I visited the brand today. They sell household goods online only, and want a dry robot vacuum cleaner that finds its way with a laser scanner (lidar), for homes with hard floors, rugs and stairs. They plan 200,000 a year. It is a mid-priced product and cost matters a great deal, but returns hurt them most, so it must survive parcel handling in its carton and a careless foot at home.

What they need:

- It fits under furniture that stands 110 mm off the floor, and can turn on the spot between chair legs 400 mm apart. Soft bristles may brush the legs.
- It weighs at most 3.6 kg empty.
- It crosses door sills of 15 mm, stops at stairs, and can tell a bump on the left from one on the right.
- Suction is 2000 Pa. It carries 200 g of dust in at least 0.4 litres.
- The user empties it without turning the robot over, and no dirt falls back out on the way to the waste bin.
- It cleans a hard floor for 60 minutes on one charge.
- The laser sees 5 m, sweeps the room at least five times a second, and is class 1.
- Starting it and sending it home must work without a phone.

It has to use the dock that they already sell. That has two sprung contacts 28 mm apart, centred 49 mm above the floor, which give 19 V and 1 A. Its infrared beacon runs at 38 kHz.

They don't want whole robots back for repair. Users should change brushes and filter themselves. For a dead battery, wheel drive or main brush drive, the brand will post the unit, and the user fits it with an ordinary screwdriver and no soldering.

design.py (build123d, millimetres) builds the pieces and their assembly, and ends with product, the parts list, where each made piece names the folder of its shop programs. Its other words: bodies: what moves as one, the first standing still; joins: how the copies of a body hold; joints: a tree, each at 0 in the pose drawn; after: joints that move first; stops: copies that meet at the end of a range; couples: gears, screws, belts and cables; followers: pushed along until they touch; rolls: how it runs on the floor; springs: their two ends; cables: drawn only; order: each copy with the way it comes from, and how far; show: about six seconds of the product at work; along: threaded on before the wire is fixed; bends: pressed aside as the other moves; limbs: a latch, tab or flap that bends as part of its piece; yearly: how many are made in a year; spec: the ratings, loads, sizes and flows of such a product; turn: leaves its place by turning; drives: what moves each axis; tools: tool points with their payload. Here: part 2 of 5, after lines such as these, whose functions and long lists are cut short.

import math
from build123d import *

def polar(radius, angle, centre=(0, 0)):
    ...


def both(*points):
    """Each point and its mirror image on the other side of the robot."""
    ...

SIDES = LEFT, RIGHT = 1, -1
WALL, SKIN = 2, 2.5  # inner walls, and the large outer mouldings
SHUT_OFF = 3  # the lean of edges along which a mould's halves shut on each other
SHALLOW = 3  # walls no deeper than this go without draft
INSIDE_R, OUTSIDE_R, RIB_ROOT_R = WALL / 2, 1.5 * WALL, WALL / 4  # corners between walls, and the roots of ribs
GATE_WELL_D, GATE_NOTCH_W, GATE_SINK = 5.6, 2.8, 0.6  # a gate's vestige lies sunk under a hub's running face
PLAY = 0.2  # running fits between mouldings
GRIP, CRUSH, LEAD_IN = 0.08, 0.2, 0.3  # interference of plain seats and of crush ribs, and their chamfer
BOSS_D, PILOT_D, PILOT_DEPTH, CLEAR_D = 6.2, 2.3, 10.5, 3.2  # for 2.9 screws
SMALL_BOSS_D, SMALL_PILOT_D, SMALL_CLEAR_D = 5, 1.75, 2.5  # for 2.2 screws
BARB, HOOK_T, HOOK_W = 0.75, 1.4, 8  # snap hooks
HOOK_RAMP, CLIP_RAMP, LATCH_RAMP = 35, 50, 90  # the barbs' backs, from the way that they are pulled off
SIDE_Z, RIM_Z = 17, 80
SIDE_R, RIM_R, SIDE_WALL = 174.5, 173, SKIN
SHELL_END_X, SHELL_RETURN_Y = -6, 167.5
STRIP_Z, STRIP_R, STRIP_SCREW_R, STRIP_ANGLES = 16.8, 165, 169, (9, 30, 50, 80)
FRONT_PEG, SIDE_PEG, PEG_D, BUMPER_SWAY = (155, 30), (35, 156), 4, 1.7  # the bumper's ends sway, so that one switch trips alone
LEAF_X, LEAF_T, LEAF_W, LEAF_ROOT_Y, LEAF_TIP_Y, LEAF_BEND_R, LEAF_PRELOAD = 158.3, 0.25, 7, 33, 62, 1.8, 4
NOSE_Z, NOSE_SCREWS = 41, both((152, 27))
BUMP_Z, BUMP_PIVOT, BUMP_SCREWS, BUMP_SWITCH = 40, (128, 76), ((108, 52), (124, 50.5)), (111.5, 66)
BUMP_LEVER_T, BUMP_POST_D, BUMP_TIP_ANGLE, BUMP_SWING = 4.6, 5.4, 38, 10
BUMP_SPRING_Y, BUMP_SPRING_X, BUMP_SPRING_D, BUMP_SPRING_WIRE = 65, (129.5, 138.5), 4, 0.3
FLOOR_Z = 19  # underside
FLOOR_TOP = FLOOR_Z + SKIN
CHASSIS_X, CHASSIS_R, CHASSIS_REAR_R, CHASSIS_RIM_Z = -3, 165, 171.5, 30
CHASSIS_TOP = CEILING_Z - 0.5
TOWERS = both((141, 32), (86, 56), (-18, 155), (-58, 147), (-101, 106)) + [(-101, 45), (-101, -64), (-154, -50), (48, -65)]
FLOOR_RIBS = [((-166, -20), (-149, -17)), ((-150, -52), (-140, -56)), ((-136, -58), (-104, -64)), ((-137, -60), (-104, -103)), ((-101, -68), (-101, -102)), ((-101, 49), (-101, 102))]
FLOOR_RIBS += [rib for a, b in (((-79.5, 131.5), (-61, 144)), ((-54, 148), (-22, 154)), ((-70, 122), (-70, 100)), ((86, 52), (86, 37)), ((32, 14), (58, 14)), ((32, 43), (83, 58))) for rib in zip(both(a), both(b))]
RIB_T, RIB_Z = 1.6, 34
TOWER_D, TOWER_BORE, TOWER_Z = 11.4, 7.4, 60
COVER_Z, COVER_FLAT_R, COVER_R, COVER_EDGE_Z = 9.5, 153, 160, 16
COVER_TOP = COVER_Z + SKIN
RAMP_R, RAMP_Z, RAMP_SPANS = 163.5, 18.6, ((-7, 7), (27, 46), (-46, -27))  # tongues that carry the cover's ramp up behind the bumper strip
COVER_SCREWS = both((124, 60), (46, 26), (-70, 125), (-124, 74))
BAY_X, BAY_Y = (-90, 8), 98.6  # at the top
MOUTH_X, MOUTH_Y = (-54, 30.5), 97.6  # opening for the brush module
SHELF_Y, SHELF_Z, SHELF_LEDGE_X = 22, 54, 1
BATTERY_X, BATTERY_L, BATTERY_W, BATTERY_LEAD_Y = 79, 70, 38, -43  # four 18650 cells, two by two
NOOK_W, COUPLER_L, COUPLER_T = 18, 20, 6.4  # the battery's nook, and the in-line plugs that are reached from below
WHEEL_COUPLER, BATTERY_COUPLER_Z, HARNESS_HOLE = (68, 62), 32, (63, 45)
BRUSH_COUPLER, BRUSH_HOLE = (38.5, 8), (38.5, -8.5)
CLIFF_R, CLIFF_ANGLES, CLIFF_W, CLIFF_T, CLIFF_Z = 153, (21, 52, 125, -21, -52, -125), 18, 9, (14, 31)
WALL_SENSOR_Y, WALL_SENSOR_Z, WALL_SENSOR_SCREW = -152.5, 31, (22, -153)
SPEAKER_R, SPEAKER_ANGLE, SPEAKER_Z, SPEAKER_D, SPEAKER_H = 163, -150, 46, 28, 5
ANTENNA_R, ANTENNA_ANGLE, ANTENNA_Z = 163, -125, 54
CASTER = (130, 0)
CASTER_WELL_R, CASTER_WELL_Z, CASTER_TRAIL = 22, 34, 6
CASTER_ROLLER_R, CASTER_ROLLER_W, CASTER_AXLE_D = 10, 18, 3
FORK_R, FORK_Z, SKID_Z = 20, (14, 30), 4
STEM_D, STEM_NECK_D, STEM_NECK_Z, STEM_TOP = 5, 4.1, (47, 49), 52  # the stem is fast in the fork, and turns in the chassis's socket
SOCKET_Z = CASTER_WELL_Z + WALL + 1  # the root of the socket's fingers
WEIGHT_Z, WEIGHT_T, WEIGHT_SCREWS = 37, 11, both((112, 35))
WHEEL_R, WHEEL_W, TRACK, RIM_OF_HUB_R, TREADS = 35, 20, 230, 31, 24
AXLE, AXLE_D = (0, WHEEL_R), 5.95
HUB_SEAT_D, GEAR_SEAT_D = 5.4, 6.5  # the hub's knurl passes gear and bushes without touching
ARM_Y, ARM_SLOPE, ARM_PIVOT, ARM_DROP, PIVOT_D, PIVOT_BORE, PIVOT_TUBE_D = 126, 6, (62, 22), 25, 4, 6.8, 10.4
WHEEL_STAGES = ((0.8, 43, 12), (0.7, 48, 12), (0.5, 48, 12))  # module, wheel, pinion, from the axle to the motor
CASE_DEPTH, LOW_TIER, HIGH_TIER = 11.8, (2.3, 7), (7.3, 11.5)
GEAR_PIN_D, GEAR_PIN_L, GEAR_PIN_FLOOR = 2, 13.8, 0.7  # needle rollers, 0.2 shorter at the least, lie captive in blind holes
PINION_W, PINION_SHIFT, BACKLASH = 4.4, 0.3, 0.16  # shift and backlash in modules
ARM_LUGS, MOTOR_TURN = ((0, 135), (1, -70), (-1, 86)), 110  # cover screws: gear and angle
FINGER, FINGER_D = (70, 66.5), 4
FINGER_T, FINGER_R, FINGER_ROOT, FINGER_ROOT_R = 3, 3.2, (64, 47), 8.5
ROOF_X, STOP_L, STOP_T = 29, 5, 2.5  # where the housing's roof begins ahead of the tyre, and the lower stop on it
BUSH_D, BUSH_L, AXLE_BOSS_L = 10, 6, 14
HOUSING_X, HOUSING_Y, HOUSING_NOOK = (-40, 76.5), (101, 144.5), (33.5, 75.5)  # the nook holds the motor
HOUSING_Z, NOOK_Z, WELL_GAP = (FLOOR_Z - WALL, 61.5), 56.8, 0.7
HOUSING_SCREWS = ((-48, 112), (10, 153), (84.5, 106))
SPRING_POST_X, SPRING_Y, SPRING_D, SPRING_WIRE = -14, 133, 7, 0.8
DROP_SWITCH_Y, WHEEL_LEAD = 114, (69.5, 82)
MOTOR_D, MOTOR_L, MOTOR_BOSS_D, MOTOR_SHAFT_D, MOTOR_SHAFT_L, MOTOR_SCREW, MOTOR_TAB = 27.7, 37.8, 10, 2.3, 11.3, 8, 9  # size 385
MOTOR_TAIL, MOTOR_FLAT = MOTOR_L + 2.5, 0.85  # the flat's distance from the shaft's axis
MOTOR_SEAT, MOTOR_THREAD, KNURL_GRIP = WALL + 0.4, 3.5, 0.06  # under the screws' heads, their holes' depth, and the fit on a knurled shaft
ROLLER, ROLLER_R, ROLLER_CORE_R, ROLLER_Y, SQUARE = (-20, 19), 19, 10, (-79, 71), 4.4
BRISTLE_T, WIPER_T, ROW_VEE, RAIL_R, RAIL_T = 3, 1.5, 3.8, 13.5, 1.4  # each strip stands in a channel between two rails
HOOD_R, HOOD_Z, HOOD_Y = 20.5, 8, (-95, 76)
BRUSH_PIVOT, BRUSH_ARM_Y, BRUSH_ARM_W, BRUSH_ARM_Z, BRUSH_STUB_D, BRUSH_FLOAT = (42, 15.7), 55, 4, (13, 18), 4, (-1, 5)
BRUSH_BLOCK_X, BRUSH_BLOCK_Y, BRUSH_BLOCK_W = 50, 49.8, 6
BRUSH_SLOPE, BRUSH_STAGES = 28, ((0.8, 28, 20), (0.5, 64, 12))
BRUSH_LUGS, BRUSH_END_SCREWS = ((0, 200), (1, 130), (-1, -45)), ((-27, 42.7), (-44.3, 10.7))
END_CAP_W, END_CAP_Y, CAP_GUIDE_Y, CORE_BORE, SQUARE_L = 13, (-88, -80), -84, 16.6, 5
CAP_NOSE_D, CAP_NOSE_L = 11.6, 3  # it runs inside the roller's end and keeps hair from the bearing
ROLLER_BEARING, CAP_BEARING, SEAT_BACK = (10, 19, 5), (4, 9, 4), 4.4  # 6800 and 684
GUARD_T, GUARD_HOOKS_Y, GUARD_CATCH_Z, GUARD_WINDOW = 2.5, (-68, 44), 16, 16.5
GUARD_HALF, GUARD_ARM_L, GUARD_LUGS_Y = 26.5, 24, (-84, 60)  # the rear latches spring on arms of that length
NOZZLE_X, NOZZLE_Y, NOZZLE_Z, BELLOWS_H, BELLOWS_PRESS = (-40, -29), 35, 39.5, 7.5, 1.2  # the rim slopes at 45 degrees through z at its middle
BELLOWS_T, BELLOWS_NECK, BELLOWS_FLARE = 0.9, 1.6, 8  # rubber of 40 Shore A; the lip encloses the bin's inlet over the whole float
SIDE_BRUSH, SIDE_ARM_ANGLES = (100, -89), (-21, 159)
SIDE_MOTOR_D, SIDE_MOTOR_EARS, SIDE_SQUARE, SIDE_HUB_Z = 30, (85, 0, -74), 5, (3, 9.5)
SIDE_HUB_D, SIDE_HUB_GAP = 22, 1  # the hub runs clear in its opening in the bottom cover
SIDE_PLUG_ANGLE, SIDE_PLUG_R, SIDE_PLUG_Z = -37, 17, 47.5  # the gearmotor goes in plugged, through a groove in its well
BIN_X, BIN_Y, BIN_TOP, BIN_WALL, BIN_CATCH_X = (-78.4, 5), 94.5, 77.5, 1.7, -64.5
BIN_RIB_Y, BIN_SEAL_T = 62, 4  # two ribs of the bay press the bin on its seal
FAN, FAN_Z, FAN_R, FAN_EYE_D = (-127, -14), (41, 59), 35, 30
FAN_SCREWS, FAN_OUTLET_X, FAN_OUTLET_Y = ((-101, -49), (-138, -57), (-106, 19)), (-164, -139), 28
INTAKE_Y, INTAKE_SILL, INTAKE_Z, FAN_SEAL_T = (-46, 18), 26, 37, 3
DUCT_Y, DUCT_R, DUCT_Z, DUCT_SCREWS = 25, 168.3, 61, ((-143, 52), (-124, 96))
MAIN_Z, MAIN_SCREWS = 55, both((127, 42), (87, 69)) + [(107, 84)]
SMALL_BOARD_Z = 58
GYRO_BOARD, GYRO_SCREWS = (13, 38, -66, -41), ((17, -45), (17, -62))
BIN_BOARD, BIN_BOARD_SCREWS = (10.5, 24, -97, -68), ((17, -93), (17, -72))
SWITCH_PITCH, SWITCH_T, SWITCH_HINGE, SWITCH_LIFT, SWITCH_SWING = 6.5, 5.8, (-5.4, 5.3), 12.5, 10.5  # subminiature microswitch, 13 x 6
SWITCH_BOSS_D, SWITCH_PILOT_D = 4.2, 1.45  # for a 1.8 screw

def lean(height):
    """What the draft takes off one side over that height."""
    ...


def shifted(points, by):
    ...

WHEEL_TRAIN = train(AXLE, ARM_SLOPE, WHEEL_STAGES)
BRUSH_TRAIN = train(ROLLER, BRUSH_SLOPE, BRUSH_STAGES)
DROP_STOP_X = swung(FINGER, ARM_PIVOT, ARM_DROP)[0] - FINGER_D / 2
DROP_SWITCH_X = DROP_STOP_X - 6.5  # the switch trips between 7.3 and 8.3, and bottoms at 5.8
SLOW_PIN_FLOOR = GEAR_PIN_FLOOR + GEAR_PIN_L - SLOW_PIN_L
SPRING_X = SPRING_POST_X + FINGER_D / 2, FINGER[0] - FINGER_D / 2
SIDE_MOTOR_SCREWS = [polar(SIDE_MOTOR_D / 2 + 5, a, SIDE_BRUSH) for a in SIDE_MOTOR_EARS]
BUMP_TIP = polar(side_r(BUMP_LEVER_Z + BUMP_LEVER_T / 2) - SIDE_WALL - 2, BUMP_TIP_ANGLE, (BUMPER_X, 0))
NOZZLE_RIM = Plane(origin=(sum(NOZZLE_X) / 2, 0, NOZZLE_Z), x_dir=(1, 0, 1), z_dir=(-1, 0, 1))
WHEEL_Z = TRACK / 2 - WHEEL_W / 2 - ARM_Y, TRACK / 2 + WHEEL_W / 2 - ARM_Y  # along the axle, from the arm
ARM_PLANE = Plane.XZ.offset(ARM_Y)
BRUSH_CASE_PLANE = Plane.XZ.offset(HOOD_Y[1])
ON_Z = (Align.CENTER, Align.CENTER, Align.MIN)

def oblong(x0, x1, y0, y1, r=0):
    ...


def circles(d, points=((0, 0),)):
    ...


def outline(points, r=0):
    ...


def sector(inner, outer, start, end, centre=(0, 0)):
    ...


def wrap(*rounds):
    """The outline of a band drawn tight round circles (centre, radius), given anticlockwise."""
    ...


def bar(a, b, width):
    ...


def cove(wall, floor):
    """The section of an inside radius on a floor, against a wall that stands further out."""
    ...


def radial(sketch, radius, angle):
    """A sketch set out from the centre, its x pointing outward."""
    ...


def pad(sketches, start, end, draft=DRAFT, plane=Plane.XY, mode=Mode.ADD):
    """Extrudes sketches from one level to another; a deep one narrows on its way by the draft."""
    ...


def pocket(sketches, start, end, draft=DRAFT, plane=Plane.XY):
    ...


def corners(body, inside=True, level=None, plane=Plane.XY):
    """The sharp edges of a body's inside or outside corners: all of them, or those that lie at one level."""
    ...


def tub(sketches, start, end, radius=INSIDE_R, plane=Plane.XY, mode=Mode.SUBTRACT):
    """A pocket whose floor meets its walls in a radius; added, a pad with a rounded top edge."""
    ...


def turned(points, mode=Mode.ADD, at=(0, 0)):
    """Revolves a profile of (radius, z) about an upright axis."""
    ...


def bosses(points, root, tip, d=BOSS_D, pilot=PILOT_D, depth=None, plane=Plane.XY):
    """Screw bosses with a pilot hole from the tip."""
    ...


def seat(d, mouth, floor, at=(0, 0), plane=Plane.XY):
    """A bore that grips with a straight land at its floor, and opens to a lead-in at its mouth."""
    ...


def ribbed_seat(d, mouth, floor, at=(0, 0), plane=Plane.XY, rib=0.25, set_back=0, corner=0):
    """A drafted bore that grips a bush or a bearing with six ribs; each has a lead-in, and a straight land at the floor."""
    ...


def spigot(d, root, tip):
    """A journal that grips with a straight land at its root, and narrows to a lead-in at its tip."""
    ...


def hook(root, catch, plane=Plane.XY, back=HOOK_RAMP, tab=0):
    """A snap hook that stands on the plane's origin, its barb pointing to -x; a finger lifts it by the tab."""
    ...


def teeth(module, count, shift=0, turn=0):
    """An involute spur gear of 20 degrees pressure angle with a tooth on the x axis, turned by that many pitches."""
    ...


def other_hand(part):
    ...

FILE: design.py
# Chassis and bottom cover

def housing_outline(grow, side=LEFT, nook=True):
    (x0, x1), (y0, y1), (nook_x, nook_y) = HOUSING_X, HOUSING_Y, HOUSING_NOOK
    inner = [(nook_x - grow, y0 - grow), (nook_x - grow, nook_y - grow), (x1 + grow, nook_y - grow)] if nook else [(x1 + grow, y0 - grow)]
    return outline([(x, side * y) for x, y in [(x0 - grow, y0 - grow), *inner, (x1 + grow, y1 + grow), (x0 - grow, y1 + grow)]], 3 + grow)


def battery_outline(grow):
    half, nook, lead = BATTERY_W / 2 + 0.7 + grow, NOOK_W / 2 + grow, BATTERY_LEAD_Y - 7 - grow
    end = BATTERY_L / 2 + 0.7 + grow
    points = [(-half, end), (-half, -end), (-nook, -end), (-nook, lead), (nook, lead), (nook, -end), (half, -end), (half, end)]
    return outline(shifted(points, (BATTERY_X, 0)), 1.5 + grow / 2)


def cliff_outlines(grow):
    return [radial(oblong(-CLIFF_T / 2 - grow, CLIFF_T / 2 + grow, -CLIFF_W / 2 - grow, CLIFF_W / 2 + grow, 2 + grow), CLIFF_R, a) for a in CLIFF_ANGLES]


def intake_outline(grow):
    x = BAY_X[0] - 3
    return wrap((FAN, 22 + grow), ((x, INTAKE_Y[0] + 2), 2 + grow), ((x, INTAKE_Y[1] - 2), 2 + grow))


def intake_notch(play=0):
    """The notch in the bay's rear wall, as (y, z)."""
    flare = lean(CHASSIS_TOP - INTAKE_SILL) * 2
    return outline([(INTAKE_Y[0] + play, INTAKE_SILL), (INTAKE_Y[1] - play, INTAKE_SILL), (INTAKE_Y[1] + flare - play, CHASSIS_TOP), (INTAKE_Y[0] - flare + play, CHASSIS_TOP)])


def side_well(grow):
    """The side gearmotor's well, with the groove for its plug and lead."""
    groove = radial(oblong(0, SIDE_PLUG_R + 5 + grow, -3.8 - grow, 3.8 + grow, 1.5 + grow), 0, SIDE_PLUG_ANGLE)
    return [circles(SIDE_MOTOR_D + 1 + 2 * grow, [SIDE_BRUSH]), Pos(*SIDE_BRUSH) * groove]


def underside_rooms():
    """The rooms that open to the chassis's underside: their outlines, the height of their ceilings, and the radius there; seats have none."""
    return [
        ([housing_outline(WELL_GAP, side) for side in SIDES], NOOK_Z, INSIDE_R),
        ([housing_outline(WELL_GAP, side, False) for side in SIDES], CHASSIS_TOP - WALL, INSIDE_R),
        (oblong(*MOUTH_X, -MOUTH_Y, MOUTH_Y), FLOOR_TOP + INSIDE_R + 0.1, 0),
        (oblong(BAY_X[1] + 1.6, MOUTH_X[1], -MOUTH_Y, SHELF_Y - WALL - 0.4, WALL), SHELF_Z - WALL, INSIDE_R),
        (battery_outline(0), COVER_TOP + BATTERY_W + 0.5, INSIDE_R),
        (cliff_outlines(0), CLIFF_Z[1], 0),
        (circles(2 * CASTER_WELL_R, [CASTER]), CASTER_WELL_Z, INSIDE_R),
        (circles(STEM_D + PLAY + 2 * lean(STEM_NECK_Z[0] - FLOOR_Z), [CASTER]), STEM_NECK_Z[0] + 0.1, 0),
        (side_well(0), BUMP_Z - 1, 0),
        (circles(TOWER_BORE, TOWERS), TOWER_Z - WALL, 0),
    ]


def bay_windows():
    """The two openings in the bay's front wall, with their heights; the mould shuts in them, so their jambs lean."""
    spans = (1 - MOUTH_Y, SHELF_Y - WALL - 1, SHELF_Z - WALL), (SHELF_Y + 0.4, MOUTH_Y - 1, SHELF_Z + 0.5)
    return [(oblong(SHELF_LEDGE_X - 2.5, BAY_X[1] + 6, y0, y1), top) for y0, y1, top in spans]


def socket_slit():
    """It parts the caster's socket into two fingers; the mould shuts in it, so its sides lean."""
    return pad(Pos(*CASTER) * oblong(-6, 6, -1.2, 1.2), STEM_NECK_Z[1], SOCKET_Z, SHUT_OFF, mode=Mode.PRIVATE)


def floor_outline():
    with BuildSketch() as plan:
        Circle(CHASSIS_REAR_R)
        add(oblong(SHELL_END_X - 3, SIDE_R, -SIDE_R, SIDE_R), mode=Mode.SUBTRACT)
        add(circles(2 * CHASSIS_R, [(CHASSIS_X, 0)]))
        add([housing_outline(WELL_GAP + WALL + INSIDE_R + PLAY, side) for side in SIDES])
    return plan.sketch


def posts():
    """Tall bosses, cored from below: their places and heights."""
    return [(MAIN_SCREWS, MAIN_Z), (DUCT_SCREWS, DUCT_Z), (NOSE_SCREWS, NOSE_Z - LEAF_T), (WEIGHT_SCREWS, WEIGHT_Z), (both(BUMP_PIVOT, *BUMP_SCREWS), BUMP_Z), (FAN_SCREWS, INTAKE_Z)]


def make_chassis():
    battery_top, centre, half = COVER_TOP + BATTERY_W + 0.5 + WALL, (CHASSIS_X, 0), SPEAKER_D / 2
    underneath = COVER_SCREWS + both(*HOUSING_SCREWS, (BRUSH_BLOCK_X, BRUSH_BLOCK_Y)) + SIDE_MOTOR_SCREWS
    with BuildPart() as chassis:
        pad(circles(2 * SIDE_R), FLOOR_Z, FLOOR_TOP)
        # the bin bay, its shelf, and the chamber under the fan
        pad(intake_outline(WALL), FLOOR_TOP, INTAKE_Z)
        pocket(intake_outline(0), INTAKE_Z, FLOOR_TOP)
        pad(oblong(BAY_X[0] - 2.2, BAY_X[1] + 2.2, -BAY_Y - 2.2, BAY_Y + 2.2, 4), FLOOR_TOP, CHASSIS_TOP)
        pad(oblong(HOUSING_X[0] + 4, BAY_X[1], -BAY_Y - 5, BAY_Y + 5), FLOOR_TOP, CHASSIS_TOP)  # the bay's rim runs level into the wheel wells' roofs
        tub(oblong(0, MOUTH_X[1] + 2.2, -BAY_Y - 5, SHELF_Y, 2 * WALL), FLOOR_TOP, SHELF_Z, OUTSIDE_R, mode=Mode.ADD)
        # wells and pockets, from outside
        tub([housing_outline(WELL_GAP + WALL, side) for side in SIDES], FLOOR_TOP, NOOK_Z + WALL, OUTSIDE_R, mode=Mode.ADD)
        tub([housing_outline(WELL_GAP + WALL, side, False) for side in SIDES], FLOOR_TOP, CHASSIS_TOP, OUTSIDE_R, mode=Mode.ADD)
        pocket(oblong(*BAY_X, -BAY_Y, BAY_Y, 3), CHASSIS_TOP, FLOOR_TOP)
        fillet(corners(chassis, level=SHELF_Z), INSIDE_R)
        tub(battery_outline(WALL), FLOOR_TOP, battery_top, WALL, mode=Mode.ADD)
        pad(cliff_outlines(WALL), FLOOR_TOP, CLIFF_Z[1] + WALL)
        tub(circles(2 * (CASTER_WELL_R + WALL), [CASTER]), FLOOR_TOP, CASTER_WELL_Z + WALL, OUTSIDE_R, mode=Mode.ADD)
        pad(side_well(WALL), FLOOR_TOP, BUMP_Z - 1)
        # towers and posts, the speaker's holder and the antenna's tab
        pad(circles(TOWER_D, TOWERS), FLOOR_TOP, TOWER_Z + 1.5)
        pad(circles(BOSS_D + 0.2, underneath), FLOOR_TOP, FLOOR_Z + PILOT_DEPTH)
        for points, top in posts():
            bosses(points, FLOOR_TOP, top, depth=PILOT_DEPTH)
        bosses([WALL_SENSOR_SCREW], FLOOR_TOP, WALL_SENSOR_Z)
        pad(radial(oblong(-SPEAKER_H - 2.4, 2.2, -half - 2.6, half + 2.6, 1), SPEAKER_R, SPEAKER_ANGLE), FLOOR_TOP, SPEAKER_Z)
        pad(radial(oblong(0, 2.2, -14, 14), ANTENNA_R, ANTENNA_ANGLE), FLOOR_TOP, ANTENNA_Z + 6)
        fillet(corners(chassis, level=FLOOR_TOP), INSIDE_R)
        # the ribs, the floor's edge and the rim
        pad([bar(a, b, RIB_T) for a, b in FLOOR_RIBS], FLOOR_TOP, RIB_Z)
        pad(oblong(*FAN_OUTLET_X, DUCT_Y, DUCT_Y + WALL), FLOOR_TOP, FAN_Z[0])  # under the fan's outlet
        fillet(corners(chassis, level=FLOOR_TOP), RIB_ROOT_R)
        pad(floor_outline(), FLOOR_Z, RIM_Z, 0, mode=Mode.INTERSECT)
        rims = [(CHASSIS_R, span, centre) for span in ((-14, 14), (27, 45), (-45, -27), (68, 90), (-90, -84))] + [(CHASSIS_REAR_R, (94, 266), (0, 0))]
        for r, (start, end), at in rims:
            loft([Pos(0, 0, z) * sector(r - WALL - 0.2 + slim, r - 0.2 - slim, start + slim, end - slim, at) for z, slim in ((FLOOR_TOP, 0), (CHASSIS_RIM_Z, 0.15))])
        arcs = corners(chassis, level=FLOOR_TOP).filter_by(GeomType.CIRCLE)
        fillet([arc for arc in arcs if any(math.isclose(arc.radius, r - WALL - 0.2) for r, _, _ in rims)], RIB_ROOT_R)
        # in the bay: the notch to the fan, the ledge under the bin, and two ribs that press it on its seal
        pocket(intake_notch(), BAY_X[0] - 2.6, BAY_X[0] + 1, 0, Plane.YZ)
        pad(oblong(SHELF_LEDGE_X, BAY_X[1] + 1, -BRUSH_ARM_Y, SHELF_Y - 6), SHELF_Z - WALL, SHELF_Z)
        pad(cove(BAY_X[1] - lean(CHASSIS_TOP - SHELF_Z) + 0.05, SHELF_Z), BRUSH_ARM_Y - 1, 7 - SHELF_Y, 0, Plane.XZ)
        for side in SIDES:
            pad(oblong(BIN_X[1], BAY_X[1] + 1, side * BIN_RIB_Y - 1, side * BIN_RIB_Y + 1), SHELF_Z - 4, CHASSIS_TOP)
            lead_in = outline([(BIN_X[1], CHASSIS_TOP - 7), (BAY_X[1] - 0.2, CHASSIS_TOP), (BIN_X[1], CHASSIS_TOP)])
            pocket(lead_in, side * BIN_RIB_Y - 2, side * BIN_RIB_Y + 2, 0, Plane.XZ)
        # the wells: a radius on the roofs of the motors' nooks, and their rooms from below
        well_y = HOUSING_Y[0] - WELL_GAP - WALL + lean(NOOK_Z + WALL - FLOOR_TOP) + 0.05
        pad([cove(side * well_y, NOOK_Z + WALL) for side in SIDES], HOUSING_NOOK[0] - 2, HOUSING_X[1] - 4, 0, Plane.YZ)
        pad(circles(STEM_D + PLAY + 3, [CASTER]), CASTER_WELL_Z + WALL, STEM_NECK_Z[1] - 0.1)
        for sketches, ceiling, radius in underside_rooms():
            tub(sketches, FLOOR_Z, ceiling, radius)
        for sketch, ceiling in bay_windows():
            pocket(sketch, FLOOR_Z, ceiling, SHUT_OFF)
        for points, top in posts():
            pocket(circles(3.4, points), FLOOR_Z, top - PILOT_DEPTH - 1.5)
        pocket(circles(PILOT_D, underneath), FLOOR_Z, FLOOR_Z + PILOT_DEPTH - 1.5)
        pocket(circles(CLEAR_D, TOWERS), TOWER_Z - WALL, TOWER_Z)
        pocket(circles(BOSS_D + 0.4, TOWERS), TOWER_Z + 1.5, TOWER_Z)  # the shell's posts centre in these
        # the caster's socket: two fingers with a lip, chamfered so that the caster slips in, and pulls out for cleaning
        lip_r, (lip_low, lip_top) = (STEM_NECK_D + PLAY) / 2, STEM_NECK_Z
        turned([(0, lip_low), ((STEM_D + PLAY) / 2, lip_low), (lip_r, lip_low + 0.9), (lip_r, lip_top - 0.5), (lip_r + 0.5, lip_top), (0, lip_top)], Mode.SUBTRACT, CASTER)
        add(socket_slit(), mode=Mode.SUBTRACT)
        # ways for the leads
        pocket([oblong(x - 4, x + 4, y - 4, y + 4, 2) for x, y in [*both(HARNESS_HOLE), BRUSH_HOLE]], FLOOR_TOP, FLOOR_Z)
        pocket(oblong(BATTERY_X - 2, BATTERY_X + 8.5, BATTERY_LEAD_Y - 5.5, BATTERY_LEAD_Y + 5.5, 2), battery_top, battery_top - WALL)
        pocket(cliff_outlines(-1.5), CLIFF_Z[1] + WALL, CLIFF_Z[1])
        # the small boards' bosses, the bumper's pegs and the speaker's slot
        bosses(GYRO_SCREWS + BIN_BOARD_SCREWS, SHELF_Z, SMALL_BOARD_Z, SMALL_BOSS_D, SMALL_PILOT_D, SMALL_BOARD_Z - SHELF_Z + WALL)
        pad(circles(PEG_D, both(FRONT_PEG, SIDE_PEG)), FLOOR_Z, STRIP_Z - 0.4)
        pocket(radial(oblong(-SPEAKER_H - 0.3, 0.1, -half - 0.3, half + 0.3, RIB_ROOT_R), SPEAKER_R, SPEAKER_ANGLE), SPEAKER_Z, FLOOR_TOP)
        pocket(radial(oblong(-1, 4, -half + 2.5, half - 2.5), SPEAKER_R, SPEAKER_ANGLE), SPEAKER_Z, SPEAKER_Z - half + 2)
        pad(radial(oblong(-SPEAKER_H - 1, 1, -0.8, 0.8), SPEAKER_R, SPEAKER_ANGLE), FLOOR_TOP, SPEAKER_Z - half)
    return chassis.part


def ramp_tongues(profile):
    axis = Axis((CHASSIS_X, 0, 0), (0, 0, 1))
    return [revolve(Pos(CHASSIS_X, 0) * Rot(0, 0, start) * (Plane.XZ * outline(profile)), axis, end - start, mode=Mode.PRIVATE) for start, end in RAMP_SPANS]


def make_bottom_cover():
    top, head = COVER_TOP, FLOOR_Z - WALL
    with BuildPart() as cover:
        turned([(0, COVER_Z), (COVER_FLAT_R, COVER_Z), (COVER_R, COVER_EDGE_Z - 1.2), (COVER_R, COVER_EDGE_Z), (COVER_R - 1.8, COVER_EDGE_Z), (COVER_FLAT_R - 0.7, top), (0, top)], at=(CHASSIS_X, 0))
        add(ramp_tongues([(COVER_R, COVER_EDGE_Z - 1.2), (RAMP_R, RAMP_Z - 0.8), (RAMP_R, RAMP_Z), (RAMP_R - 2.2, RAMP_Z), (COVER_R - 1.8, COVER_EDGE_Z)]))
        pad(circles(TOWER_D - 1, COVER_SCREWS), top, FLOOR_Z)
        pocket(circles(TOWER_BORE - 0.8, COVER_SCREWS), COVER_Z, head)
        pocket(circles(CLEAR_D, COVER_SCREWS), head, FLOOR_Z)
        pad([oblong(16, 24, side * BRUSH_ARM_Y - 1, side * BRUSH_ARM_Y + 1) for side in SIDES], top, BRUSH_ARM_Z[0] - 0.45)  # the brush frame hangs on these when the robot is lifted
        pad([radial(oblong(-5.4, -3.4, -6, 6), CLIFF_R, a) for a in CLIFF_ANGLES], top, CLIFF_Z[0] - 0.1)  # these keep the cliff sensors in
        wheels = [oblong(HOUSING_X[0] + 1, 54, side * (HOUSING_Y[0] + 2), side * (HOUSING_Y[1] - 2), 5) for side in SIDES]
        holes = [oblong(MOUTH_X[0], 11, -MOUTH_Y, MOUTH_Y - 3, 3), circles(2 * CASTER_WELL_R, [CASTER]), circles(SIDE_HUB_D + 2 * SIDE_HUB_GAP, [SIDE_BRUSH])]
        pocket(wheels + holes, COVER_Z, COVER_EDGE_Z)
        pocket([radial(oblong(-3.3, 20, -CLIFF_W / 2 - 1, CLIFF_W / 2 + 1, 3), CLIFF_R, a) for a in CLIFF_ANGLES], COVER_Z, COVER_EDGE_Z)
    return cover.part


def weight_outline():
    x, y = WEIGHT_SCREWS[0]
    with BuildSketch() as sketch:
        add(outline(both((146, 24))[::-1] + [(x + 6.5, 24), (x + 6.5, y + 6.5), (x - 6.5, y + 6.5), (x - 6.5, -y - 6.5), (x + 6.5, -y - 6.5), (x + 6.5, -24)], 3))
    return sketch.sketch


def weight_holes():
    return [circles(14, [CASTER]), circles(CLEAR_D + 0.2, WEIGHT_SCREWS)]


def make_nose_weight():
    with BuildPart() as weight:
        pad(weight_outline(), WEIGHT_Z, WEIGHT_Z + WEIGHT_T, 0)
        pocket(weight_holes(), WEIGHT_Z, WEIGHT_Z + WEIGHT_T, 0)
    return weight.part


# Bumper sensors and caster

def switch_screw(centre, angle):
    return polar(SWITCH_PITCH / 2, angle, centre)


def switch_seat(centre, angle, top):
    """A peg for one hole of a microswitch, and a screw boss under the other."""
    screw, low = [switch_screw(centre, angle)], top - WALL - SHALLOW
    pad(circles(1.9, [switch_screw(centre, angle + 180)]), top, top + SHALLOW)
    pad(circles(SWITCH_BOSS_D, screw), top - WALL, low)
    pocket(circles(SWITCH_PILOT_D, screw), low, top, 0)


def make_left_bump_holder():
    top, (x0, x1) = BUMP_Z + WALL, BUMP_SPRING_X
    with BuildPart() as holder:
        pad(outline([(103, 47), (130, 46), (x1 + 2.5, 59), (x1 + 2.5, 71), (134, 82), (122, 82), (103, 71)], 2), BUMP_Z, top)
        pad(circles(BUMP_POST_D + 0.1, [BUMP_PIVOT]), top, top + BUMP_LEVER_T + 2 * PLAY)
        pocket(circles(CLEAR_D, [BUMP_PIVOT, *BUMP_SCREWS]), top + BUMP_LEVER_T + 1, BUMP_Z)
        switch_seat(BUMP_SWITCH, 180, top)
        half = BUMP_SPRING_D / 2 + PLAY
        pad(oblong(x1 - 4, x1 + 1.6, BUMP_SPRING_Y - half - 1.3, BUMP_SPRING_Y + half + 1.3), top, top + 5)  # the spring's seat
        pocket(oblong(x1 - 5, x1 + 0.03, BUMP_SPRING_Y - half, BUMP_SPRING_Y + half), top + 5, top)
    return holder.part


def make_right_bump_holder():
    return other_hand(make_left_bump_holder())

def make_bump_lever():
    """Its long arm feels the bumper, one tail presses the switch and the other takes the spring."""
    tip, elbow = (BUMP_TIP[0] - BUMP_PIVOT[0], BUMP_TIP[1] - BUMP_PIVOT[1]), (-1, 24)
    finger, tail = (BUMP_SWITCH[0] + 5.1 - BUMP_PIVOT[0], BUMP_SWITCH[1] + 9.05 - BUMP_PIVOT[1]), (0, BUMP_SPRING_Y - BUMP_PIVOT[1])
    with BuildPart() as lever:
        with BuildSketch():
            Circle(BUMP_POST_D / 2 + 2)
            add([bar((0, 0), elbow, 3), bar(elbow, tip, 3), circles(4, [tip]), bar((0, 0), finger, 2.4), bar((0, 0), (0, tail[1] - 2), 3)])
            Circle((BUMP_POST_D + 0.1 + PLAY) / 2, mode=Mode.SUBTRACT)
        extrude(amount=BUMP_LEVER_T / 2, both=True)
        pad(oblong(0, 3.5, tail[1] - 1, tail[1] + 1), -1, 1)
    return lever.part


def coil(diameter, wire, length):
    with BuildPart() as spring:
        Cylinder(diameter / 2, length, align=ON_Z)
        Cylinder(diameter / 2 - wire, length, align=ON_Z, mode=Mode.SUBTRACT)
    return spring.part


def make_bump_spring():
    return coil(BUMP_SPRING_D, BUMP_SPRING_WIRE, BUMP_SPRING_X[1] - BUMP_SPRING_X[0])


def make_wheel_spring():
    return coil(SPRING_D, SPRING_WIRE, SPRING_X[1] - SPRING_X[0])


def caster_skid():
    """A keel ahead of the roller: it lifts the nose until a sill meets the roller well under its axle."""
    (low, top), back, front = FORK_Z, CASTER_ROLLER_R - CASTER_TRAIL + 1, FORK_R - 0.8
    with BuildPart(mode=Mode.PRIVATE) as skid:
        pad(oblong(back, front, -1.2, 1.2), top - 1, SKID_Z)
        pocket(outline([(back + 1.5, SKID_Z), (FORK_R, SKID_Z), (FORK_R, COVER_Z + 1.5)]), -2, 2, 0, Plane.XZ)
        pocket(outline([(FORK_R - 0.5, low), (FORK_R, top), (FORK_R - 6.5, top), (FORK_R - 2, top - 6.3)]), -2, 2, 0, Plane.XZ)
    return skid.part


def make_caster_fork():
    (low, top), cheek = FORK_Z, CASTER_ROLLER_W / 2 + PLAY
    with BuildPart() as fork:
        turned([(FORK_R, low), (FORK_R - 1, top - 6), (FORK_R - 5, top), (4.5, top), (4.4, CASTER_WELL_Z - 0.05), (0, CASTER_WELL_Z - 0.05), (0, top - WALL), (FORK_R - 6, top - WALL), (FORK_R - 3, top - 6.6), (FORK_R - WALL, low)])
        fillet(corners(fork), 1.5 * INSIDE_R)
        pad([oblong(-CASTER_TRAIL - 4, -CASTER_TRAIL + 4, side * (cheek - 0.1), side * (cheek + 2.3), 1) for side in SIDES], top - 1, CASTER_ROLLER_R - 4)
        fillet(corners(fork), INSIDE_R)
        add(caster_skid())
        fillet(corners(fork, level=top - WALL), RIB_ROOT_R)
        seat(STEM_D - GRIP, top - WALL, CASTER_WELL_Z)
        for side in SIDES:
            pocket(circles(CASTER_AXLE_D - GRIP, [(-CASTER_TRAIL, CASTER_ROLLER_R)]), side * (cheek - 0.3), side * (cheek + 2.5), plane=Plane.XZ)
    return fork.part


def make_caster_roller():
    half, r = CASTER_ROLLER_W / 2, CASTER_ROLLER_R
    with BuildPart() as roller:
        with BuildSketch(Plane.XZ):
            with BuildLine():
                ThreePointArc((r - 1.8, -half), (r, 0), (r - 1.8, half))
                Polyline((r - 1.8, half), (0, half), (0, -half), (r - 1.8, -half))
            make_face()
        revolve(axis=Axis.Z)
        for side in SIDES:
            turned([(3.3, side * half), (3.5, side), (r - 3, side), (r - 3 + 0.15, side * 3), (r - 2.8, side * half)], Mode.SUBTRACT)
            pocket(circles(CASTER_AXLE_D + PLAY + 2 * lean(half)), side * half, 0)
        pocket(oblong(0, r / 2, -GATE_NOTCH_W / 2, GATE_NOTCH_W / 2), half, half - GATE_SINK)
    return roller.part


def stem_profile(necked=True):
    """The caster's stem as (radius, z): head, shank, the groove that snaps into the chassis, and a cone."""
    r, neck, under = STEM_D / 2, STEM_NECK_D / 2, FORK_Z[1] - WALL
    groove = [(r, STEM_NECK_Z[0]), (neck, STEM_NECK_Z[0]), (neck, STEM_NECK_Z[1]), (r, STEM_NECK_Z[1])] if necked else []
    return [(0, under - 1.6), (3.7, under - 1.6), (4, under - 1.3), (4, under), (r, under), *groove, (r, STEM_TOP - 1.5), (neck - 0.2, STEM_TOP), (0, STEM_TOP)]


def make_caster_stem():
    with BuildPart() as stem:
        turned(stem_profile())
    return stem.part


# Gear cases and gears

def case_radii(stages):
    return {0: stages[0][0] * (stages[0][1] / 2 + 0.65) + 0.9, 1: stages[1][0] * (stages[1][1] / 2 + 0.65) + 0.9, -1: MOTOR_SCREW + 4}


def case_outline(centres, stages, grow):
    return wrap(*[(centres[k], case_radii(stages)[k] + grow) for k in (0, 1, -1, 1)])


def case_screws(centres, stages, lugs):
    return [polar(case_radii(stages)[k] + WALL + 1, angle, centres[k]) for k, angle in lugs]


def motor_screws(centre, turn):
    return [polar(side * MOTOR_SCREW, turn, centre) for side in SIDES]


def gear_case(centres, stages, lugs, turn, plane):
    """The tub of a gear train, with its motor's seat and its pins' holes."""
    screws = case_screws(centres, stages, lugs)
    pad(case_outline(centres, stages, WALL), 0, CASE_DEPTH, plane=plane)
    pad(circles(SMALL_BOSS_D + 0.2, screws), 0, CASE_DEPTH, plane=plane)
    tub(case_outline(centres, stages, 0), CASE_DEPTH, WALL, plane=plane)
    pocket(circles(SMALL_PILOT_D, screws), CASE_DEPTH, 4, plane=plane)
    pad(circles(5, motor_screws(centres[-1], turn)), WALL, MOTOR_SEAT, plane=plane)
    pocket([circles(MOTOR_BOSS_D + 0.1, centres[-1:]), circles(2.8, motor_screws(centres[-1], turn))], MOTOR_SEAT, 0, plane=plane)
    pocket(circles(GEAR_PIN_D + 0.04, centres[1:-1]), WALL, GEAR_PIN_FLOOR, plane=plane)


def gear_cover(centres, stages, lugs, plane):
    screws, top = case_screws(centres, stages, lugs), CASE_DEPTH + WALL
    pad([case_outline(centres, stages, WALL - 0.1), circles(SMALL_BOSS_D, screws)], CASE_DEPTH, top, plane=plane)
    pocket(circles(SMALL_CLEAR_D, screws), CASE_DEPTH, top, plane=plane)
    pin_end = GEAR_PIN_FLOOR + GEAR_PIN_L + PLAY
    pad(circles(GEAR_PIN_D + 3, centres[1:-1]), top, pin_end + 1.1, plane=plane)
    pocket(circles(GEAR_PIN_D + 0.04, centres[1:-1]), CASE_DEPTH, pin_end, plane=plane)


def gear_wheel(module, count, start, end, hub_d):
    """A spur wheel, thinned to a web from its end face."""
    pad(teeth(module, count, -PINION_SHIFT), start, end, 0)
    pocket(circles(module * (count - 3.1) - 4) - circles(hub_d), end, start + math.copysign(WALL, end - start))


def pinion_teeth(module, count, start, end):
    pad(teeth(module, count, PINION_SHIFT, 0.5), start, end, 0)


def compound_gear(wheel, pinion, wheel_low):
    """A wheel of one stage and the pinion of the next, on one pin."""
    low, high = WALL + PLAY, CASE_DEPTH - PLAY
    with BuildPart() as gear:
        if wheel_low:
            gear_wheel(wheel[0], wheel[1], LOW_TIER[1] - 0.6, LOW_TIER[0] + 0.3, 6)
            pinion_teeth(pinion[0], pinion[2], LOW_TIER[1] - 0.6, high)
        else:
            gear_wheel(wheel[0], wheel[1], HIGH_TIER[0], HIGH_TIER[1] - 0.3, 6)
            pinion_teeth(pinion[0], pinion[2], low, HIGH_TIER[0])
        pad(circles(5), low, high, 0)
        if pinion[0] * pinion[2] > 12:
            pocket(circles(pinion[0] * pinion[2] - 5) - circles(5.5), low, low + SHALLOW)
        for start in (low, high):
            pocket(circles(GEAR_PIN_D + PLAY + 0.1), start, (low + high) / 2)
        pocket(circles(GATE_WELL_D), *((high, high - GATE_SINK) if wheel_low else (low, low + GATE_SINK)))
    return gear.part


def make_fast_gear():
    return compound_gear(WHEEL_STAGES[2], WHEEL_STAGES[1], True)


def make_slow_gear():
    return compound_gear(WHEEL_STAGES[1], WHEEL_STAGES[0], False)


def make_brush_gear():
    return compound_gear(BRUSH_STAGES[1], BRUSH_STAGES[0], False)


def make_motor_pinion():
    with BuildPart() as pinion:
        pinion_teeth(WHEEL_STAGES[2][0], WHEEL_STAGES[2][2], 0, PINION_W)
        seat(MOTOR_SHAFT_D - KNURL_GRIP, 0, PINION_W)
        pad(oblong(MOTOR_FLAT, MOTOR_SHAFT_D / 2 + 0.4, -1.1, 1.1), PINION_W, PINION_W - SHALLOW)  # the flat that drives it
    return pinion.part


def make_axle_gear():
    with BuildPart() as gear:
        gear_wheel(*WHEEL_STAGES[0][:2], LOW_TIER[0], LOW_TIER[1] - 0.4, 11)
        pad(circles(10), LOW_TIER[1] - 0.4, LOW_TIER[1])
        seat(GEAR_SEAT_D - GRIP, *LOW_TIER[::-1])
    return gear.part


def make_drive_gear():
    """The roller's gear; its hub runs in the ball bearing and takes the roller's square end."""
    with BuildPart() as gear:
        gear_wheel(*BRUSH_STAGES[0][:2], LOW_TIER[0] + 0.2, LOW_TIER[1], 9)
        pad(circles(ROLLER_BEARING[0] + 2), WALL, LOW_TIER[0] + 0.2)
        spigot(ROLLER_BEARING[0] + GRIP, WALL, WALL - ROLLER_BEARING[2])
        pad(circles(ROLLER_BEARING[0] - 0.8), WALL - ROLLER_BEARING[2], -SEAT_BACK)
        half = SQUARE / 2 + PLAY
        pocket(oblong(-half, half, -half, half), -SEAT_BACK, LOW_TIER[1])
    return gear.part


# Wheel modules

def finger_outline():
    return wrap((FINGER, FINGER_R), (FINGER_ROOT, FINGER_ROOT_R))


def make_right_wheel_arm():
    tube_end, plane = HOUSING_NOOK[1] + WALL + 0.3 - ARM_Y, ARM_PLANE
    with BuildPart() as arm:
        pad([bar(ARM_PIVOT, polar(5, 100, ARM_PIVOT), PIVOT_TUBE_D), oblong(-1.2, 1.2, WHEEL_R + 18, HOUSING_Z[1] - WALL)], 0, CASE_DEPTH, plane=plane)  # pivot lug, and the pad of the upper stop
        pad(finger_outline(), 0, FINGER_T, plane=plane)
        gear_case(WHEEL_TRAIN, WHEEL_STAGES, ARM_LUGS, MOTOR_TURN, plane)
        pad(circles(GEAR_PIN_D + 4, WHEEL_TRAIN[1:2]), 0, SLOW_PIN_FLOOR - 1.2, plane=plane)
        pocket(circles(GEAR_PIN_D + 0.08, WHEEL_TRAIN[1:2]), WALL, SLOW_PIN_FLOOR, plane=plane)
        # the finger's peg takes the spring on one side, and meets the lower stop and the switch on the other
        pad(circles(FINGER_D + 0.1, [FINGER]), WALL, CASE_DEPTH + WALL, plane=plane)
        pad(circles(FINGER_D + 0.05, [FINGER]), 0, DROP_SWITCH_Y - 6.5 - ARM_Y, plane=plane)
        # pivot tube
        pad(circles(PIVOT_TUBE_D, [ARM_PIVOT]), 0, tube_end, plane=plane)
        pocket(circles(PIVOT_BORE, [ARM_PIVOT]), CASE_DEPTH, tube_end + SHALLOW, plane=plane)
        pocket(circles(PIVOT_D + PLAY, [ARM_PIVOT]), tube_end + SHALLOW, tube_end, plane=plane)
        # axle boss with two bush seats
        pad(circles(BUSH_D + 4.2, [AXLE]), 0, -AXLE_BOSS_L, plane=plane)
        fillet([edge for edge in corners(arm, level=0, plane=plane) if edge.center().X < WHEEL_TRAIN[2][0]], INSIDE_R)
        pocket(circles(BUSH_D - 2, [AXLE]), WALL, -AXLE_BOSS_L, plane=plane)
        ribbed_seat(BUSH_D - CRUSH, WALL, WALL - BUSH_L, AXLE, plane)
        ribbed_seat(BUSH_D - CRUSH, -AXLE_BOSS_L, BUSH_L - AXLE_BOSS_L, AXLE, plane)
    return arm.part


def make_left_wheel_arm():
    return other_hand(make_right_wheel_arm())


def make_right_gear_cover():
    top = HOUSING_Y[1] - WALL - 0.3 - ARM_Y
    with BuildPart() as cover:
        # this ear carries the end of the finger's peg, and keeps the spring's hook on it
        pad(finger_outline() - circles(FINGER_D + 0.1, [FINGER]), CASE_DEPTH, CASE_DEPTH + WALL, plane=ARM_PLANE)
        gear_cover(WHEEL_TRAIN, WHEEL_STAGES, ARM_LUGS, ARM_PLANE)
        pad(bar(ARM_PIVOT, polar(6, 100, ARM_PIVOT), PIVOT_TUBE_D - 0.2), CASE_DEPTH, CASE_DEPTH + WALL, plane=ARM_PLANE)
        pad(circles(PIVOT_D + 3.4, [ARM_PIVOT]), CASE_DEPTH + WALL, top, plane=ARM_PLANE)
        pad(circles(PIVOT_BORE - 0.15, [ARM_PIVOT]), CASE_DEPTH, CASE_DEPTH - SHALLOW, plane=ARM_PLANE)  # this spigot takes the wheel's load from the arm
        pocket(circles(PIVOT_D + 2 * PLAY, [ARM_PIVOT]), CASE_DEPTH - SHALLOW, top, plane=ARM_PLANE)
    return cover.part


def make_left_gear_cover():
    return other_hand(make_right_gear_cover())


def housing_notch(side=LEFT):
    """The nook is lower than the rest of the housing; the mould shuts across the step."""
    return pad(oblong(HOUSING_NOOK[0] - 1, HOUSING_X[1] + 1, 0, side * (HOUSING_Y[0] + 1.2)), HOUSING_Z[1], NOOK_Z - 2.5, SHUT_OFF, mode=Mode.PRIVATE)


def make_left_wheel_housing():
    (x0, x1), (y0, y1), (low, top) = HOUSING_X, HOUSING_Y, HOUSING_Z
    edge, stop_y, stop_top = ARM_Y + 1, ARM_Y - 1.5, FINGER[1] + 1.5
    with BuildPart() as housing:
        pad(housing_outline(0), low, top)
        pad([bar((x, y), (min(max(x, x0 + 3), x1 - 3), min(y, y1 - 3)), 9) for x, y in HOUSING_SCREWS], low, FLOOR_Z)
        pocket(housing_outline(-WALL), low, top)
        add(housing_notch(), mode=Mode.SUBTRACT)
        # the roof is the arm's upper stop, and carries the spring's post, the lower stop and the switch
        pad(outline([(x0 + 1.5, edge), (ROOF_X, edge), (ROOF_X, y0 + 1.5), (DROP_STOP_X, y0 + 1.5), (DROP_STOP_X, stop_y), (DROP_STOP_X - 6, stop_y), (DROP_STOP_X - 6, y1 - 1.5), (x0 + 1.5, y1 - 1.5)]), top - WALL, top)
        fillet(corners(housing, level=top - WALL), INSIDE_R)
        pad(circles(FINGER_D + 0.1, [(SPRING_POST_X, SPRING_Y)]), top, FINGER[1] + 4)
        # the lower stop runs out in a buttress, so that the whole roof takes the blow of a wheel that snaps out
        pad(oblong(ROOF_X, DROP_STOP_X, stop_y - STOP_T, stop_y), top, stop_top)
        pocket(outline([(ROOF_X, top), (DROP_STOP_X - STOP_L, stop_top), (ROOF_X, stop_top)]), -stop_y, STOP_T - stop_y, 0, Plane.XZ)
        switch_seat((DROP_SWITCH_X, DROP_SWITCH_Y), 90, top)
        pocket(circles(CLEAR_D, HOUSING_SCREWS), low, FLOOR_Z)
        for y in (HOUSING_NOOK[1] - 0.5, y1 - 2.5):
            pocket(circles(PIVOT_D - GRIP / 2, [ARM_PIVOT]), -y, -y - SHALLOW, plane=Plane.XZ)  # the well's walls keep the pin from walking
    return housing.part


def make_right_wheel_housing():
    return other_hand(make_left_wheel_housing())


def hub_rim():
    """The hub's outside, with the ribs that key the tyre."""
    with BuildSketch() as rim:
        Circle(RIM_OF_HUB_R)
        with PolarLocations(RIM_OF_HUB_R, 6):
            Rectangle(1.6, 2)
    return rim.sketch


def make_wheel_hub():
    web = WHEEL_Z[0] + WALL
    with BuildPart() as hub:
        pad(hub_rim(), *WHEEL_Z)
        pocket(circles(2 * RIM_OF_HUB_R - 2 * WALL), WHEEL_Z[1], web)
        pad(circles(HUB_SEAT_D + 5), web, -AXLE_BOSS_L - 0.3)
        fillet(corners(hub, level=web), INSIDE_R)
        pad([radial(oblong(4, RIM_OF_HUB_R - 1, -0.6, 0.6), 0, 60 * k) for k in range(6)], web, web + SHALLOW)
        fillet(corners(hub, level=web), RIB_ROOT_R)
        seat(HUB_SEAT_D - GRIP, -AXLE_BOSS_L - 0.3, WHEEL_Z[0])
    return hub.part


def make_tyre():
    (z0, z1), mid = WHEEL_Z, sum(WHEEL_Z) / 2
    with BuildPart() as tyre:
        turned([(0, z0), (WHEEL_R - 1.2, z0), (WHEEL_R - 0.1, z0 + 1.2), (WHEEL_R, mid), (WHEEL_R - 0.1, z1 - 1.2), (WHEEL_R - 1.2, z1), (0, z1)])
        for end, stagger in ((z0, 0.25), (z1, 0.75)):
            pocket([radial(oblong(-1.6, 1, -1.6, 1.6), WHEEL_R, 360 * (k + stagger) / TREADS) for k in range(TREADS)], end, mid)
        pocket(hub_rim(), z0, z1)
    return tyre.part


def axle_profile():
    """Three steps from the tip to the head: the hub's seat, the journal and the gear's seat."""
    hub, journal, gear, step, head = HUB_SEAT_D / 2, AXLE_D / 2, GEAR_SEAT_D / 2, -AXLE_BOSS_L - 0.3, LOW_TIER[1]
    shank = [(hub - 0.4, WHEEL_Z[0]), (hub, WHEEL_Z[0] + 0.8), (hub, step), (journal, step + 0.5), (journal, WALL + 0.1), (gear, WALL + 0.6), (gear, head)]
    return [(0, WHEEL_Z[0]), *shank, (4, head), (4, head + 1.5), (3.7, head + 1.8), (0, head + 1.8)]


def make_wheel_axle():
    with BuildPart() as axle:
        turned(axle_profile())
    return axle.part


# Main brush

def arch(r, foot=HOOD_Z):
    """The hood's section as (x, z): a half round over skirts that spread by the draft."""
    spread = r / math.cos(math.radians(1)) + (ROLLER[1] - foot) * math.tan(math.radians(1))
    with BuildSketch() as section:
        with BuildLine():
            ThreePointArc(*[polar(r, a, ROLLER) for a in (1, 90, 179)])
            Polyline(polar(r, 179, ROLLER), (ROLLER[0] - spread, foot), (ROLLER[0] + spread, foot), polar(r, 1, ROLLER))
        make_face()
    return section.sketch


def hood_body(r, y0, y1):
    with BuildPart() as body:
        pad(arch(r), -y0 + 1, -y1, 0, Plane.XZ)
        pad(oblong(-60, 20, y0, y1 + 2), HOOD_Z, 60, mode=Mode.INTERSECT)
    return body.part


def nozzle(grow):
    with BuildPart() as spout:
        pad(oblong(NOZZLE_X[0] - grow, NOZZLE_X[1] + grow, -NOZZLE_Y - grow, NOZZLE_Y + grow, 2 + grow), HOOD_Z if grow else ROLLER[1], 60)
        if grow:
            split(bisect_by=NOZZLE_RIM, keep=Keep.BOTTOM)
    return spout.part


def guard_hooks():
    reach = HOOD_R + WALL + 1.2
    return [Plane((ROLLER[0] + way * reach, y, 0), (way, 0, 0), (0, 0, 1)) for y in GUARD_HOOKS_Y for way in SIDES]


def make_brush_frame():
    (y0, y1), (x, z), half = HOOD_Y, ROLLER, END_CAP_W / 2 + 0.1
    with BuildPart() as frame:
        add(hood_body(HOOD_R + WALL, y0, y1))
        add(nozzle(3))
        fillet(corners(frame), INSIDE_R)
        for plane in guard_hooks():
            pad(oblong(-2, -0.1, -HOOK_W / 2 - 1, HOOK_W / 2 + 1), HOOD_Z, GUARD_CATCH_Z, plane=plane)
        for sx, sz in BRUSH_END_SCREWS:
            pad(oblong(sx - 2.4, sx + 2.6, y1 - 7, y1 + 1), max(sz - 5, HOOD_Z), sz + 2.5)
        pocket(oblong(-60, 20, y1, y1 + 3), 0, 60, 0)
        # two arms reach forward to the pivot
        for side in SIDES:
            add(brush_arm(side))
            pad(circles(BRUSH_STUB_D, [BRUSH_PIVOT]), side * BRUSH_ARM_Y, side * (BRUSH_BLOCK_Y - BRUSH_BLOCK_W / 2), 0, Plane.XZ)
        add([hood_body(HOOD_R, y0 + WALL, y1 + 1), nozzle(0)], mode=Mode.SUBTRACT)
        # the slot in which the end cap slides
        pad([oblong(x + side * (half - 0.15), x + side * (half + 1.9), y0 + 1, CAP_GUIDE_Y) for side in SIDES], z + HOOD_R - 0.8, z - half)
        pad(oblong(x - 0.8, x + 0.8, y0 + 1, CAP_GUIDE_Y), z + HOOD_R + 0.5, z + half)
        fillet(corners(frame).filter_by_position(Axis.Y, y0, y0 + WALL + 0.5), INSIDE_R)
        pocket(circles(SMALL_PILOT_D, BRUSH_END_SCREWS), -y1, -y1 + 5.5, plane=Plane.XZ)
    return frame.part


def arm_underside():
    root, low = ROLLER[0] + HOOD_R + WALL + 1, BRUSH_ARM_Z[0]
    return [(root, HOOD_Z), (root + low - HOOD_Z, low), (BRUSH_PIVOT[0] - 10, low)]


def brush_arm(side):
    root, (px, pz), high, y = ROLLER[0] + HOOD_R + 1, BRUSH_PIVOT, BRUSH_ARM_Z[1], side * BRUSH_ARM_Y
    with BuildPart() as arm:
        flank = outline([(root, HOOD_Z), *arm_underside(), (px, pz - 2.2), (px, pz + 2.2), (MOUTH_X[1], high), (root, high)])
        pad([flank, circles(4.6, [BRUSH_PIVOT])], -y - BRUSH_ARM_W, -y + BRUSH_ARM_W, 0, Plane.XZ)
        pad(oblong(root - 1, px + 4, y - BRUSH_ARM_W / 2 - 0.05, y + BRUSH_ARM_W / 2 + 0.05), HOOD_Z, high + 1, mode=Mode.INTERSECT)
    return arm.part


def make_brush_gear_case():
    plane, (bore, outside, width) = BRUSH_CASE_PLANE, ROLLER_BEARING
    with BuildPart() as case:
        pad([arch(HOOD_R + WALL), circles(SMALL_BOSS_D + 0.4, BRUSH_END_SCREWS)], 0, WALL, plane=plane)  # closes the hood's end
        gear_case(BRUSH_TRAIN, BRUSH_STAGES, BRUSH_LUGS, BRUSH_SLOPE + 90, plane)
        pad(circles(outside + 3.4, [ROLLER]), 0, -SEAT_BACK, plane=plane)
        ribbed_seat(outside - CRUSH, WALL, WALL - width, ROLLER, plane)
        pocket(circles(bore + 4, [ROLLER]), WALL - width, -SEAT_BACK, plane=plane)
        pocket(circles(SMALL_CLEAR_D, BRUSH_END_SCREWS), WALL, 0, plane=plane)
    return other_hand(case.part)


def make_brush_gear_cover():
    with BuildPart() as cover:
        gear_cover(BRUSH_TRAIN, BRUSH_STAGES, BRUSH_LUGS, BRUSH_CASE_PLANE)
    return other_hand(cover.part)


def make_pivot_block():
    x, z = BRUSH_PIVOT
    with BuildPart() as block:
        with BuildSketch(Plane.XZ):
            add([circles(2 * (FLOOR_Z - z) - 0.1, [BRUSH_PIVOT]), oblong(x, BRUSH_BLOCK_X + 4, FLOOR_Z - WALL, FLOOR_Z)])
            add(circles(BRUSH_STUB_D + PLAY, [BRUSH_PIVOT]), mode=Mode.SUBTRACT)
        extrude(amount=BRUSH_BLOCK_W / 2, both=True)
        pocket(circles(CLEAR_D, [(BRUSH_BLOCK_X, 0)]), FLOOR_Z - WALL, FLOOR_Z)
    return block.part


def row_plan(width, short):
    """A band along the roller, bent in a V to sweep dirt to the middle; it ends that much short of the core."""
    line = [(ROW_VEE, ROLLER_Y[0] + 1 + short), (-ROW_VEE, sum(ROLLER_Y) / 2), (ROW_VEE, ROLLER_Y[1] - short)]
    return outline(shifted(line, (width / 2, 0)) + shifted(line[::-1], (-width / 2, 0)))


def make_roller_core():
    """A tube along z with four channels, open at the end that takes the plug."""
    z0, z1, foot = ROLLER_Y[0] + 1, ROLLER_Y[1], ROLLER_CORE_R - 4
    with BuildPart() as core:
        for k, width in enumerate((BRISTLE_T, WIPER_T) * 2):
            plane = Plane((0, 0, 0), (*polar(1, 90 * k + 90), 0), (*polar(1, 90 * k), 0))
            pad(row_plan(width + 2 * RAIL_T + PLAY, 1), foot, RAIL_R + 1, plane=plane)
            pocket(row_plan(width + PLAY, 0), RAIL_R + 1, foot, plane=plane)
        pad(circles(2 * RAIL_R), z0, z1, 0, mode=Mode.INTERSECT)
        pad(circles(2 * ROLLER_CORE_R), z0, z1, 0)
        pocket(circles(CORE_BORE), z0, z1 - 2.5)
        pad(oblong(-SQUARE / 2, SQUARE / 2, -SQUARE / 2, SQUARE / 2), z1, z1 + SQUARE_L)
        chamfer(core.edges().group_by(Axis.Z)[-1], LEAD_IN)
    return core.part


def make_roller_plug():
    z, (bore, _, width) = ROLLER_Y[0], CAP_BEARING
    floor = END_CAP_Y[1] + CAP_NOSE_L + 0.5
    with BuildPart() as plug:
        pad(circles(2 * ROLLER_CORE_R), z, z + 1)
        pad(circles(CORE_BORE + GRIP), z + 1, z + 9)
        pocket(circles(CORE_BORE - 3.2), z + 9, floor + WALL)
        pocket(circles(CAP_NOSE_D + 0.7), z, floor)
        pad(circles(bore + 1.3), floor, END_CAP_Y[1])
        spigot(bore + GRIP, END_CAP_Y[1], END_CAP_Y[1] - width)
    return plug.part


def roller_row(reach, thickness):
    """A strip as it stands in its channel."""
    with BuildPart() as row:
        pad(row_plan(thickness, 1), ROLLER_CORE_R / 2, reach + 1, 0, Plane.YZ)
        pad(circles(2 * reach) - circles(2 * ROLLER_CORE_R + 0.1), *ROLLER_Y, 0, mode=Mode.INTERSECT)
    return row.part


def make_bristle_strip():
    return roller_row(ROLLER_R, BRISTLE_T)


def make_wiper_strip():
    return roller_row(ROLLER_R - 0.5, WIPER_T)


def make_end_cap():
    half, (z0, z1), (_, outside, width) = END_CAP_W / 2, END_CAP_Y, CAP_BEARING
    with BuildPart() as cap:
        pad(oblong(-half, half, -half, half, 2.5), z1, z0)
        seat(outside - GRIP, z1, z1 - width)
        pocket(circles(outside - 2.4), z1 - width, z1 - width - 0.5)
        pad(circles(CAP_NOSE_D) - circles(outside + 0.6), z1, z1 + CAP_NOSE_L)
    return cap.part


def guard_barbs():
    """Each hook's plane and the slope of its barb's back: the front ones swing out of their catches, the rear ones are latches."""
    return [(plane, HOOK_RAMP if plane.x_dir.X > 0 else LATCH_RAMP) for plane in guard_hooks()]


def guard_latch(plane):
    """Frees a spring arm from the plate's rear edge; a finger draws it back by the slot in its flush tab."""
    low, edge, free = HOOD_Z - GUARD_T, GUARD_HALF - abs(plane.origin.X - ROLLER[0]), HOOK_W / 2 + 2
    way = math.copysign(1, plane.origin.Y)  # towards the arm's root
    pad(oblong(0.5, edge + 4.5, -free, free, 1.5), low, HOOD_Z, plane=plane)
    pad(oblong(HOOK_T - 0.2, edge - 0.1, -way * free / 2, way * (GUARD_ARM_L + 8)), HOOD_Z, HOOD_Z + SHALLOW, plane=plane)
    slit = oblong(-BARB - 0.7, 0.05, -way * (free + 1.3), way * GUARD_ARM_L) + oblong(0, edge + 1, -way * free, -way * (free + 1.3))
    pocket([slit, oblong(edge + 0.3, edge + 2.9, -HOOK_W / 2, HOOK_W / 2, 1)], low, HOOD_Z, plane=plane)


def make_brush_guard():
    x, z, low = *ROLLER, HOOD_Z - GUARD_T
    with BuildPart() as guard:
        pad(oblong(x - GUARD_HALF, x + GUARD_HALF, HOOD_Y[0], HOOD_Y[1] - 0.3, 2), low, HOOD_Z)
        chamfer(guard.edges().filter_by(Axis.Y).group_by(Axis.Z)[0], 1.3)  # it rides up over carpet edges
        pocket(oblong(x - GUARD_WINDOW, x + GUARD_WINDOW, ROLLER_Y[0] - 0.5, ROLLER_Y[1] + 0.5, 2), HOOD_Z, low)
        pocket(oblong(x - 5, x + 5, ROLLER_Y[1], HOOD_Y[1]), HOOD_Z, HOOD_Z - 0.6)  # clears the bearing's boss
        for plane, back in guard_barbs():
            if back == LATCH_RAMP:
                guard_latch(plane)
            hook(HOOD_Z, GUARD_CATCH_Z + 0.05, plane, back)
        skirt = x - HOOD_R - WALL - 2 * PLAY
        pad([oblong(skirt - 1.6, skirt, y - 4, y + 4) for y in GUARD_LUGS_Y], HOOD_Z, HOOD_Z + SHALLOW)  # these keep the front hooks in their catches
        # two ribs keep the end cap up and the roller's square end in
        pad(oblong(x - 1, x + 1, END_CAP_Y[0] - 1, END_CAP_Y[1] - 0.5), HOOD_Z, z - END_CAP_W / 2 - 0.05)
        pad(oblong(x - 5, x + 5, END_CAP_Y[0] - WALL, END_CAP_Y[0] - 0.05), HOOD_Z, z + 2)
        pad(oblong(x - 0.8, x + 0.8, HOOD_Y[0] + WALL + PLAY, END_CAP_Y[0] - 1), HOOD_Z, HOOD_Z + SHALLOW)  # locates it on the hood's end wall
    return guard.part


def lip_section():
    x, top = ROLLER[0] - GUARD_WINDOW, HOOD_Z - GUARD_T
    return [(x - 5.5, top), (x - 5.5, top - 1.2), (x - 2, top - 1.2), (x + 2, 0.5), (x + 3, 1), (x - 0.2, top)]


def make_guard_lip():
    with BuildPart() as lip:
        pad(outline(lip_section()), -ROLLER_Y[1], -ROLLER_Y[0], 0, Plane.XZ)
    return lip.part


def bellows_outline(grow):
    half = (NOZZLE_X[1] - NOZZLE_X[0]) / math.sqrt(2) + grow
    return oblong(-half, half, -NOZZLE_Y - grow, NOZZLE_Y + grow, 2 + grow)


def bellows_skin(wall, mode=Mode.ADD):
    """A short neck and a wide flare, that far outside the inner face."""
    top = BELLOWS_H + BELLOWS_PRESS
    slant = math.hypot(1, BELLOWS_FLARE / (top - BELLOWS_NECK))
    rows = ((0, 0.3 + wall * slant), (BELLOWS_NECK, 0.3 + wall * slant), (top, 0.3 + BELLOWS_FLARE + wall * slant))  # height, and how far out
    return loft([Pos(0, 0, z) * bellows_outline(out) for z, out in rows], ruled=True, mode=mode)


def make_bellows():
    """Its lip bends like a suction cup's and slides on the bin as the brush floats."""
    with BuildPart() as bellows:
        bellows_skin(BELLOWS_T)
        pad(bellows_outline(3.4), 0, 1)
        pad(bellows_outline(BELLOWS_FLARE + 1.1), 0, BELLOWS_H + BELLOWS_PRESS, 0, mode=Mode.INTERSECT)  # a blunt edge
        bellows_skin(0, Mode.SUBTRACT)
    return bellows.part
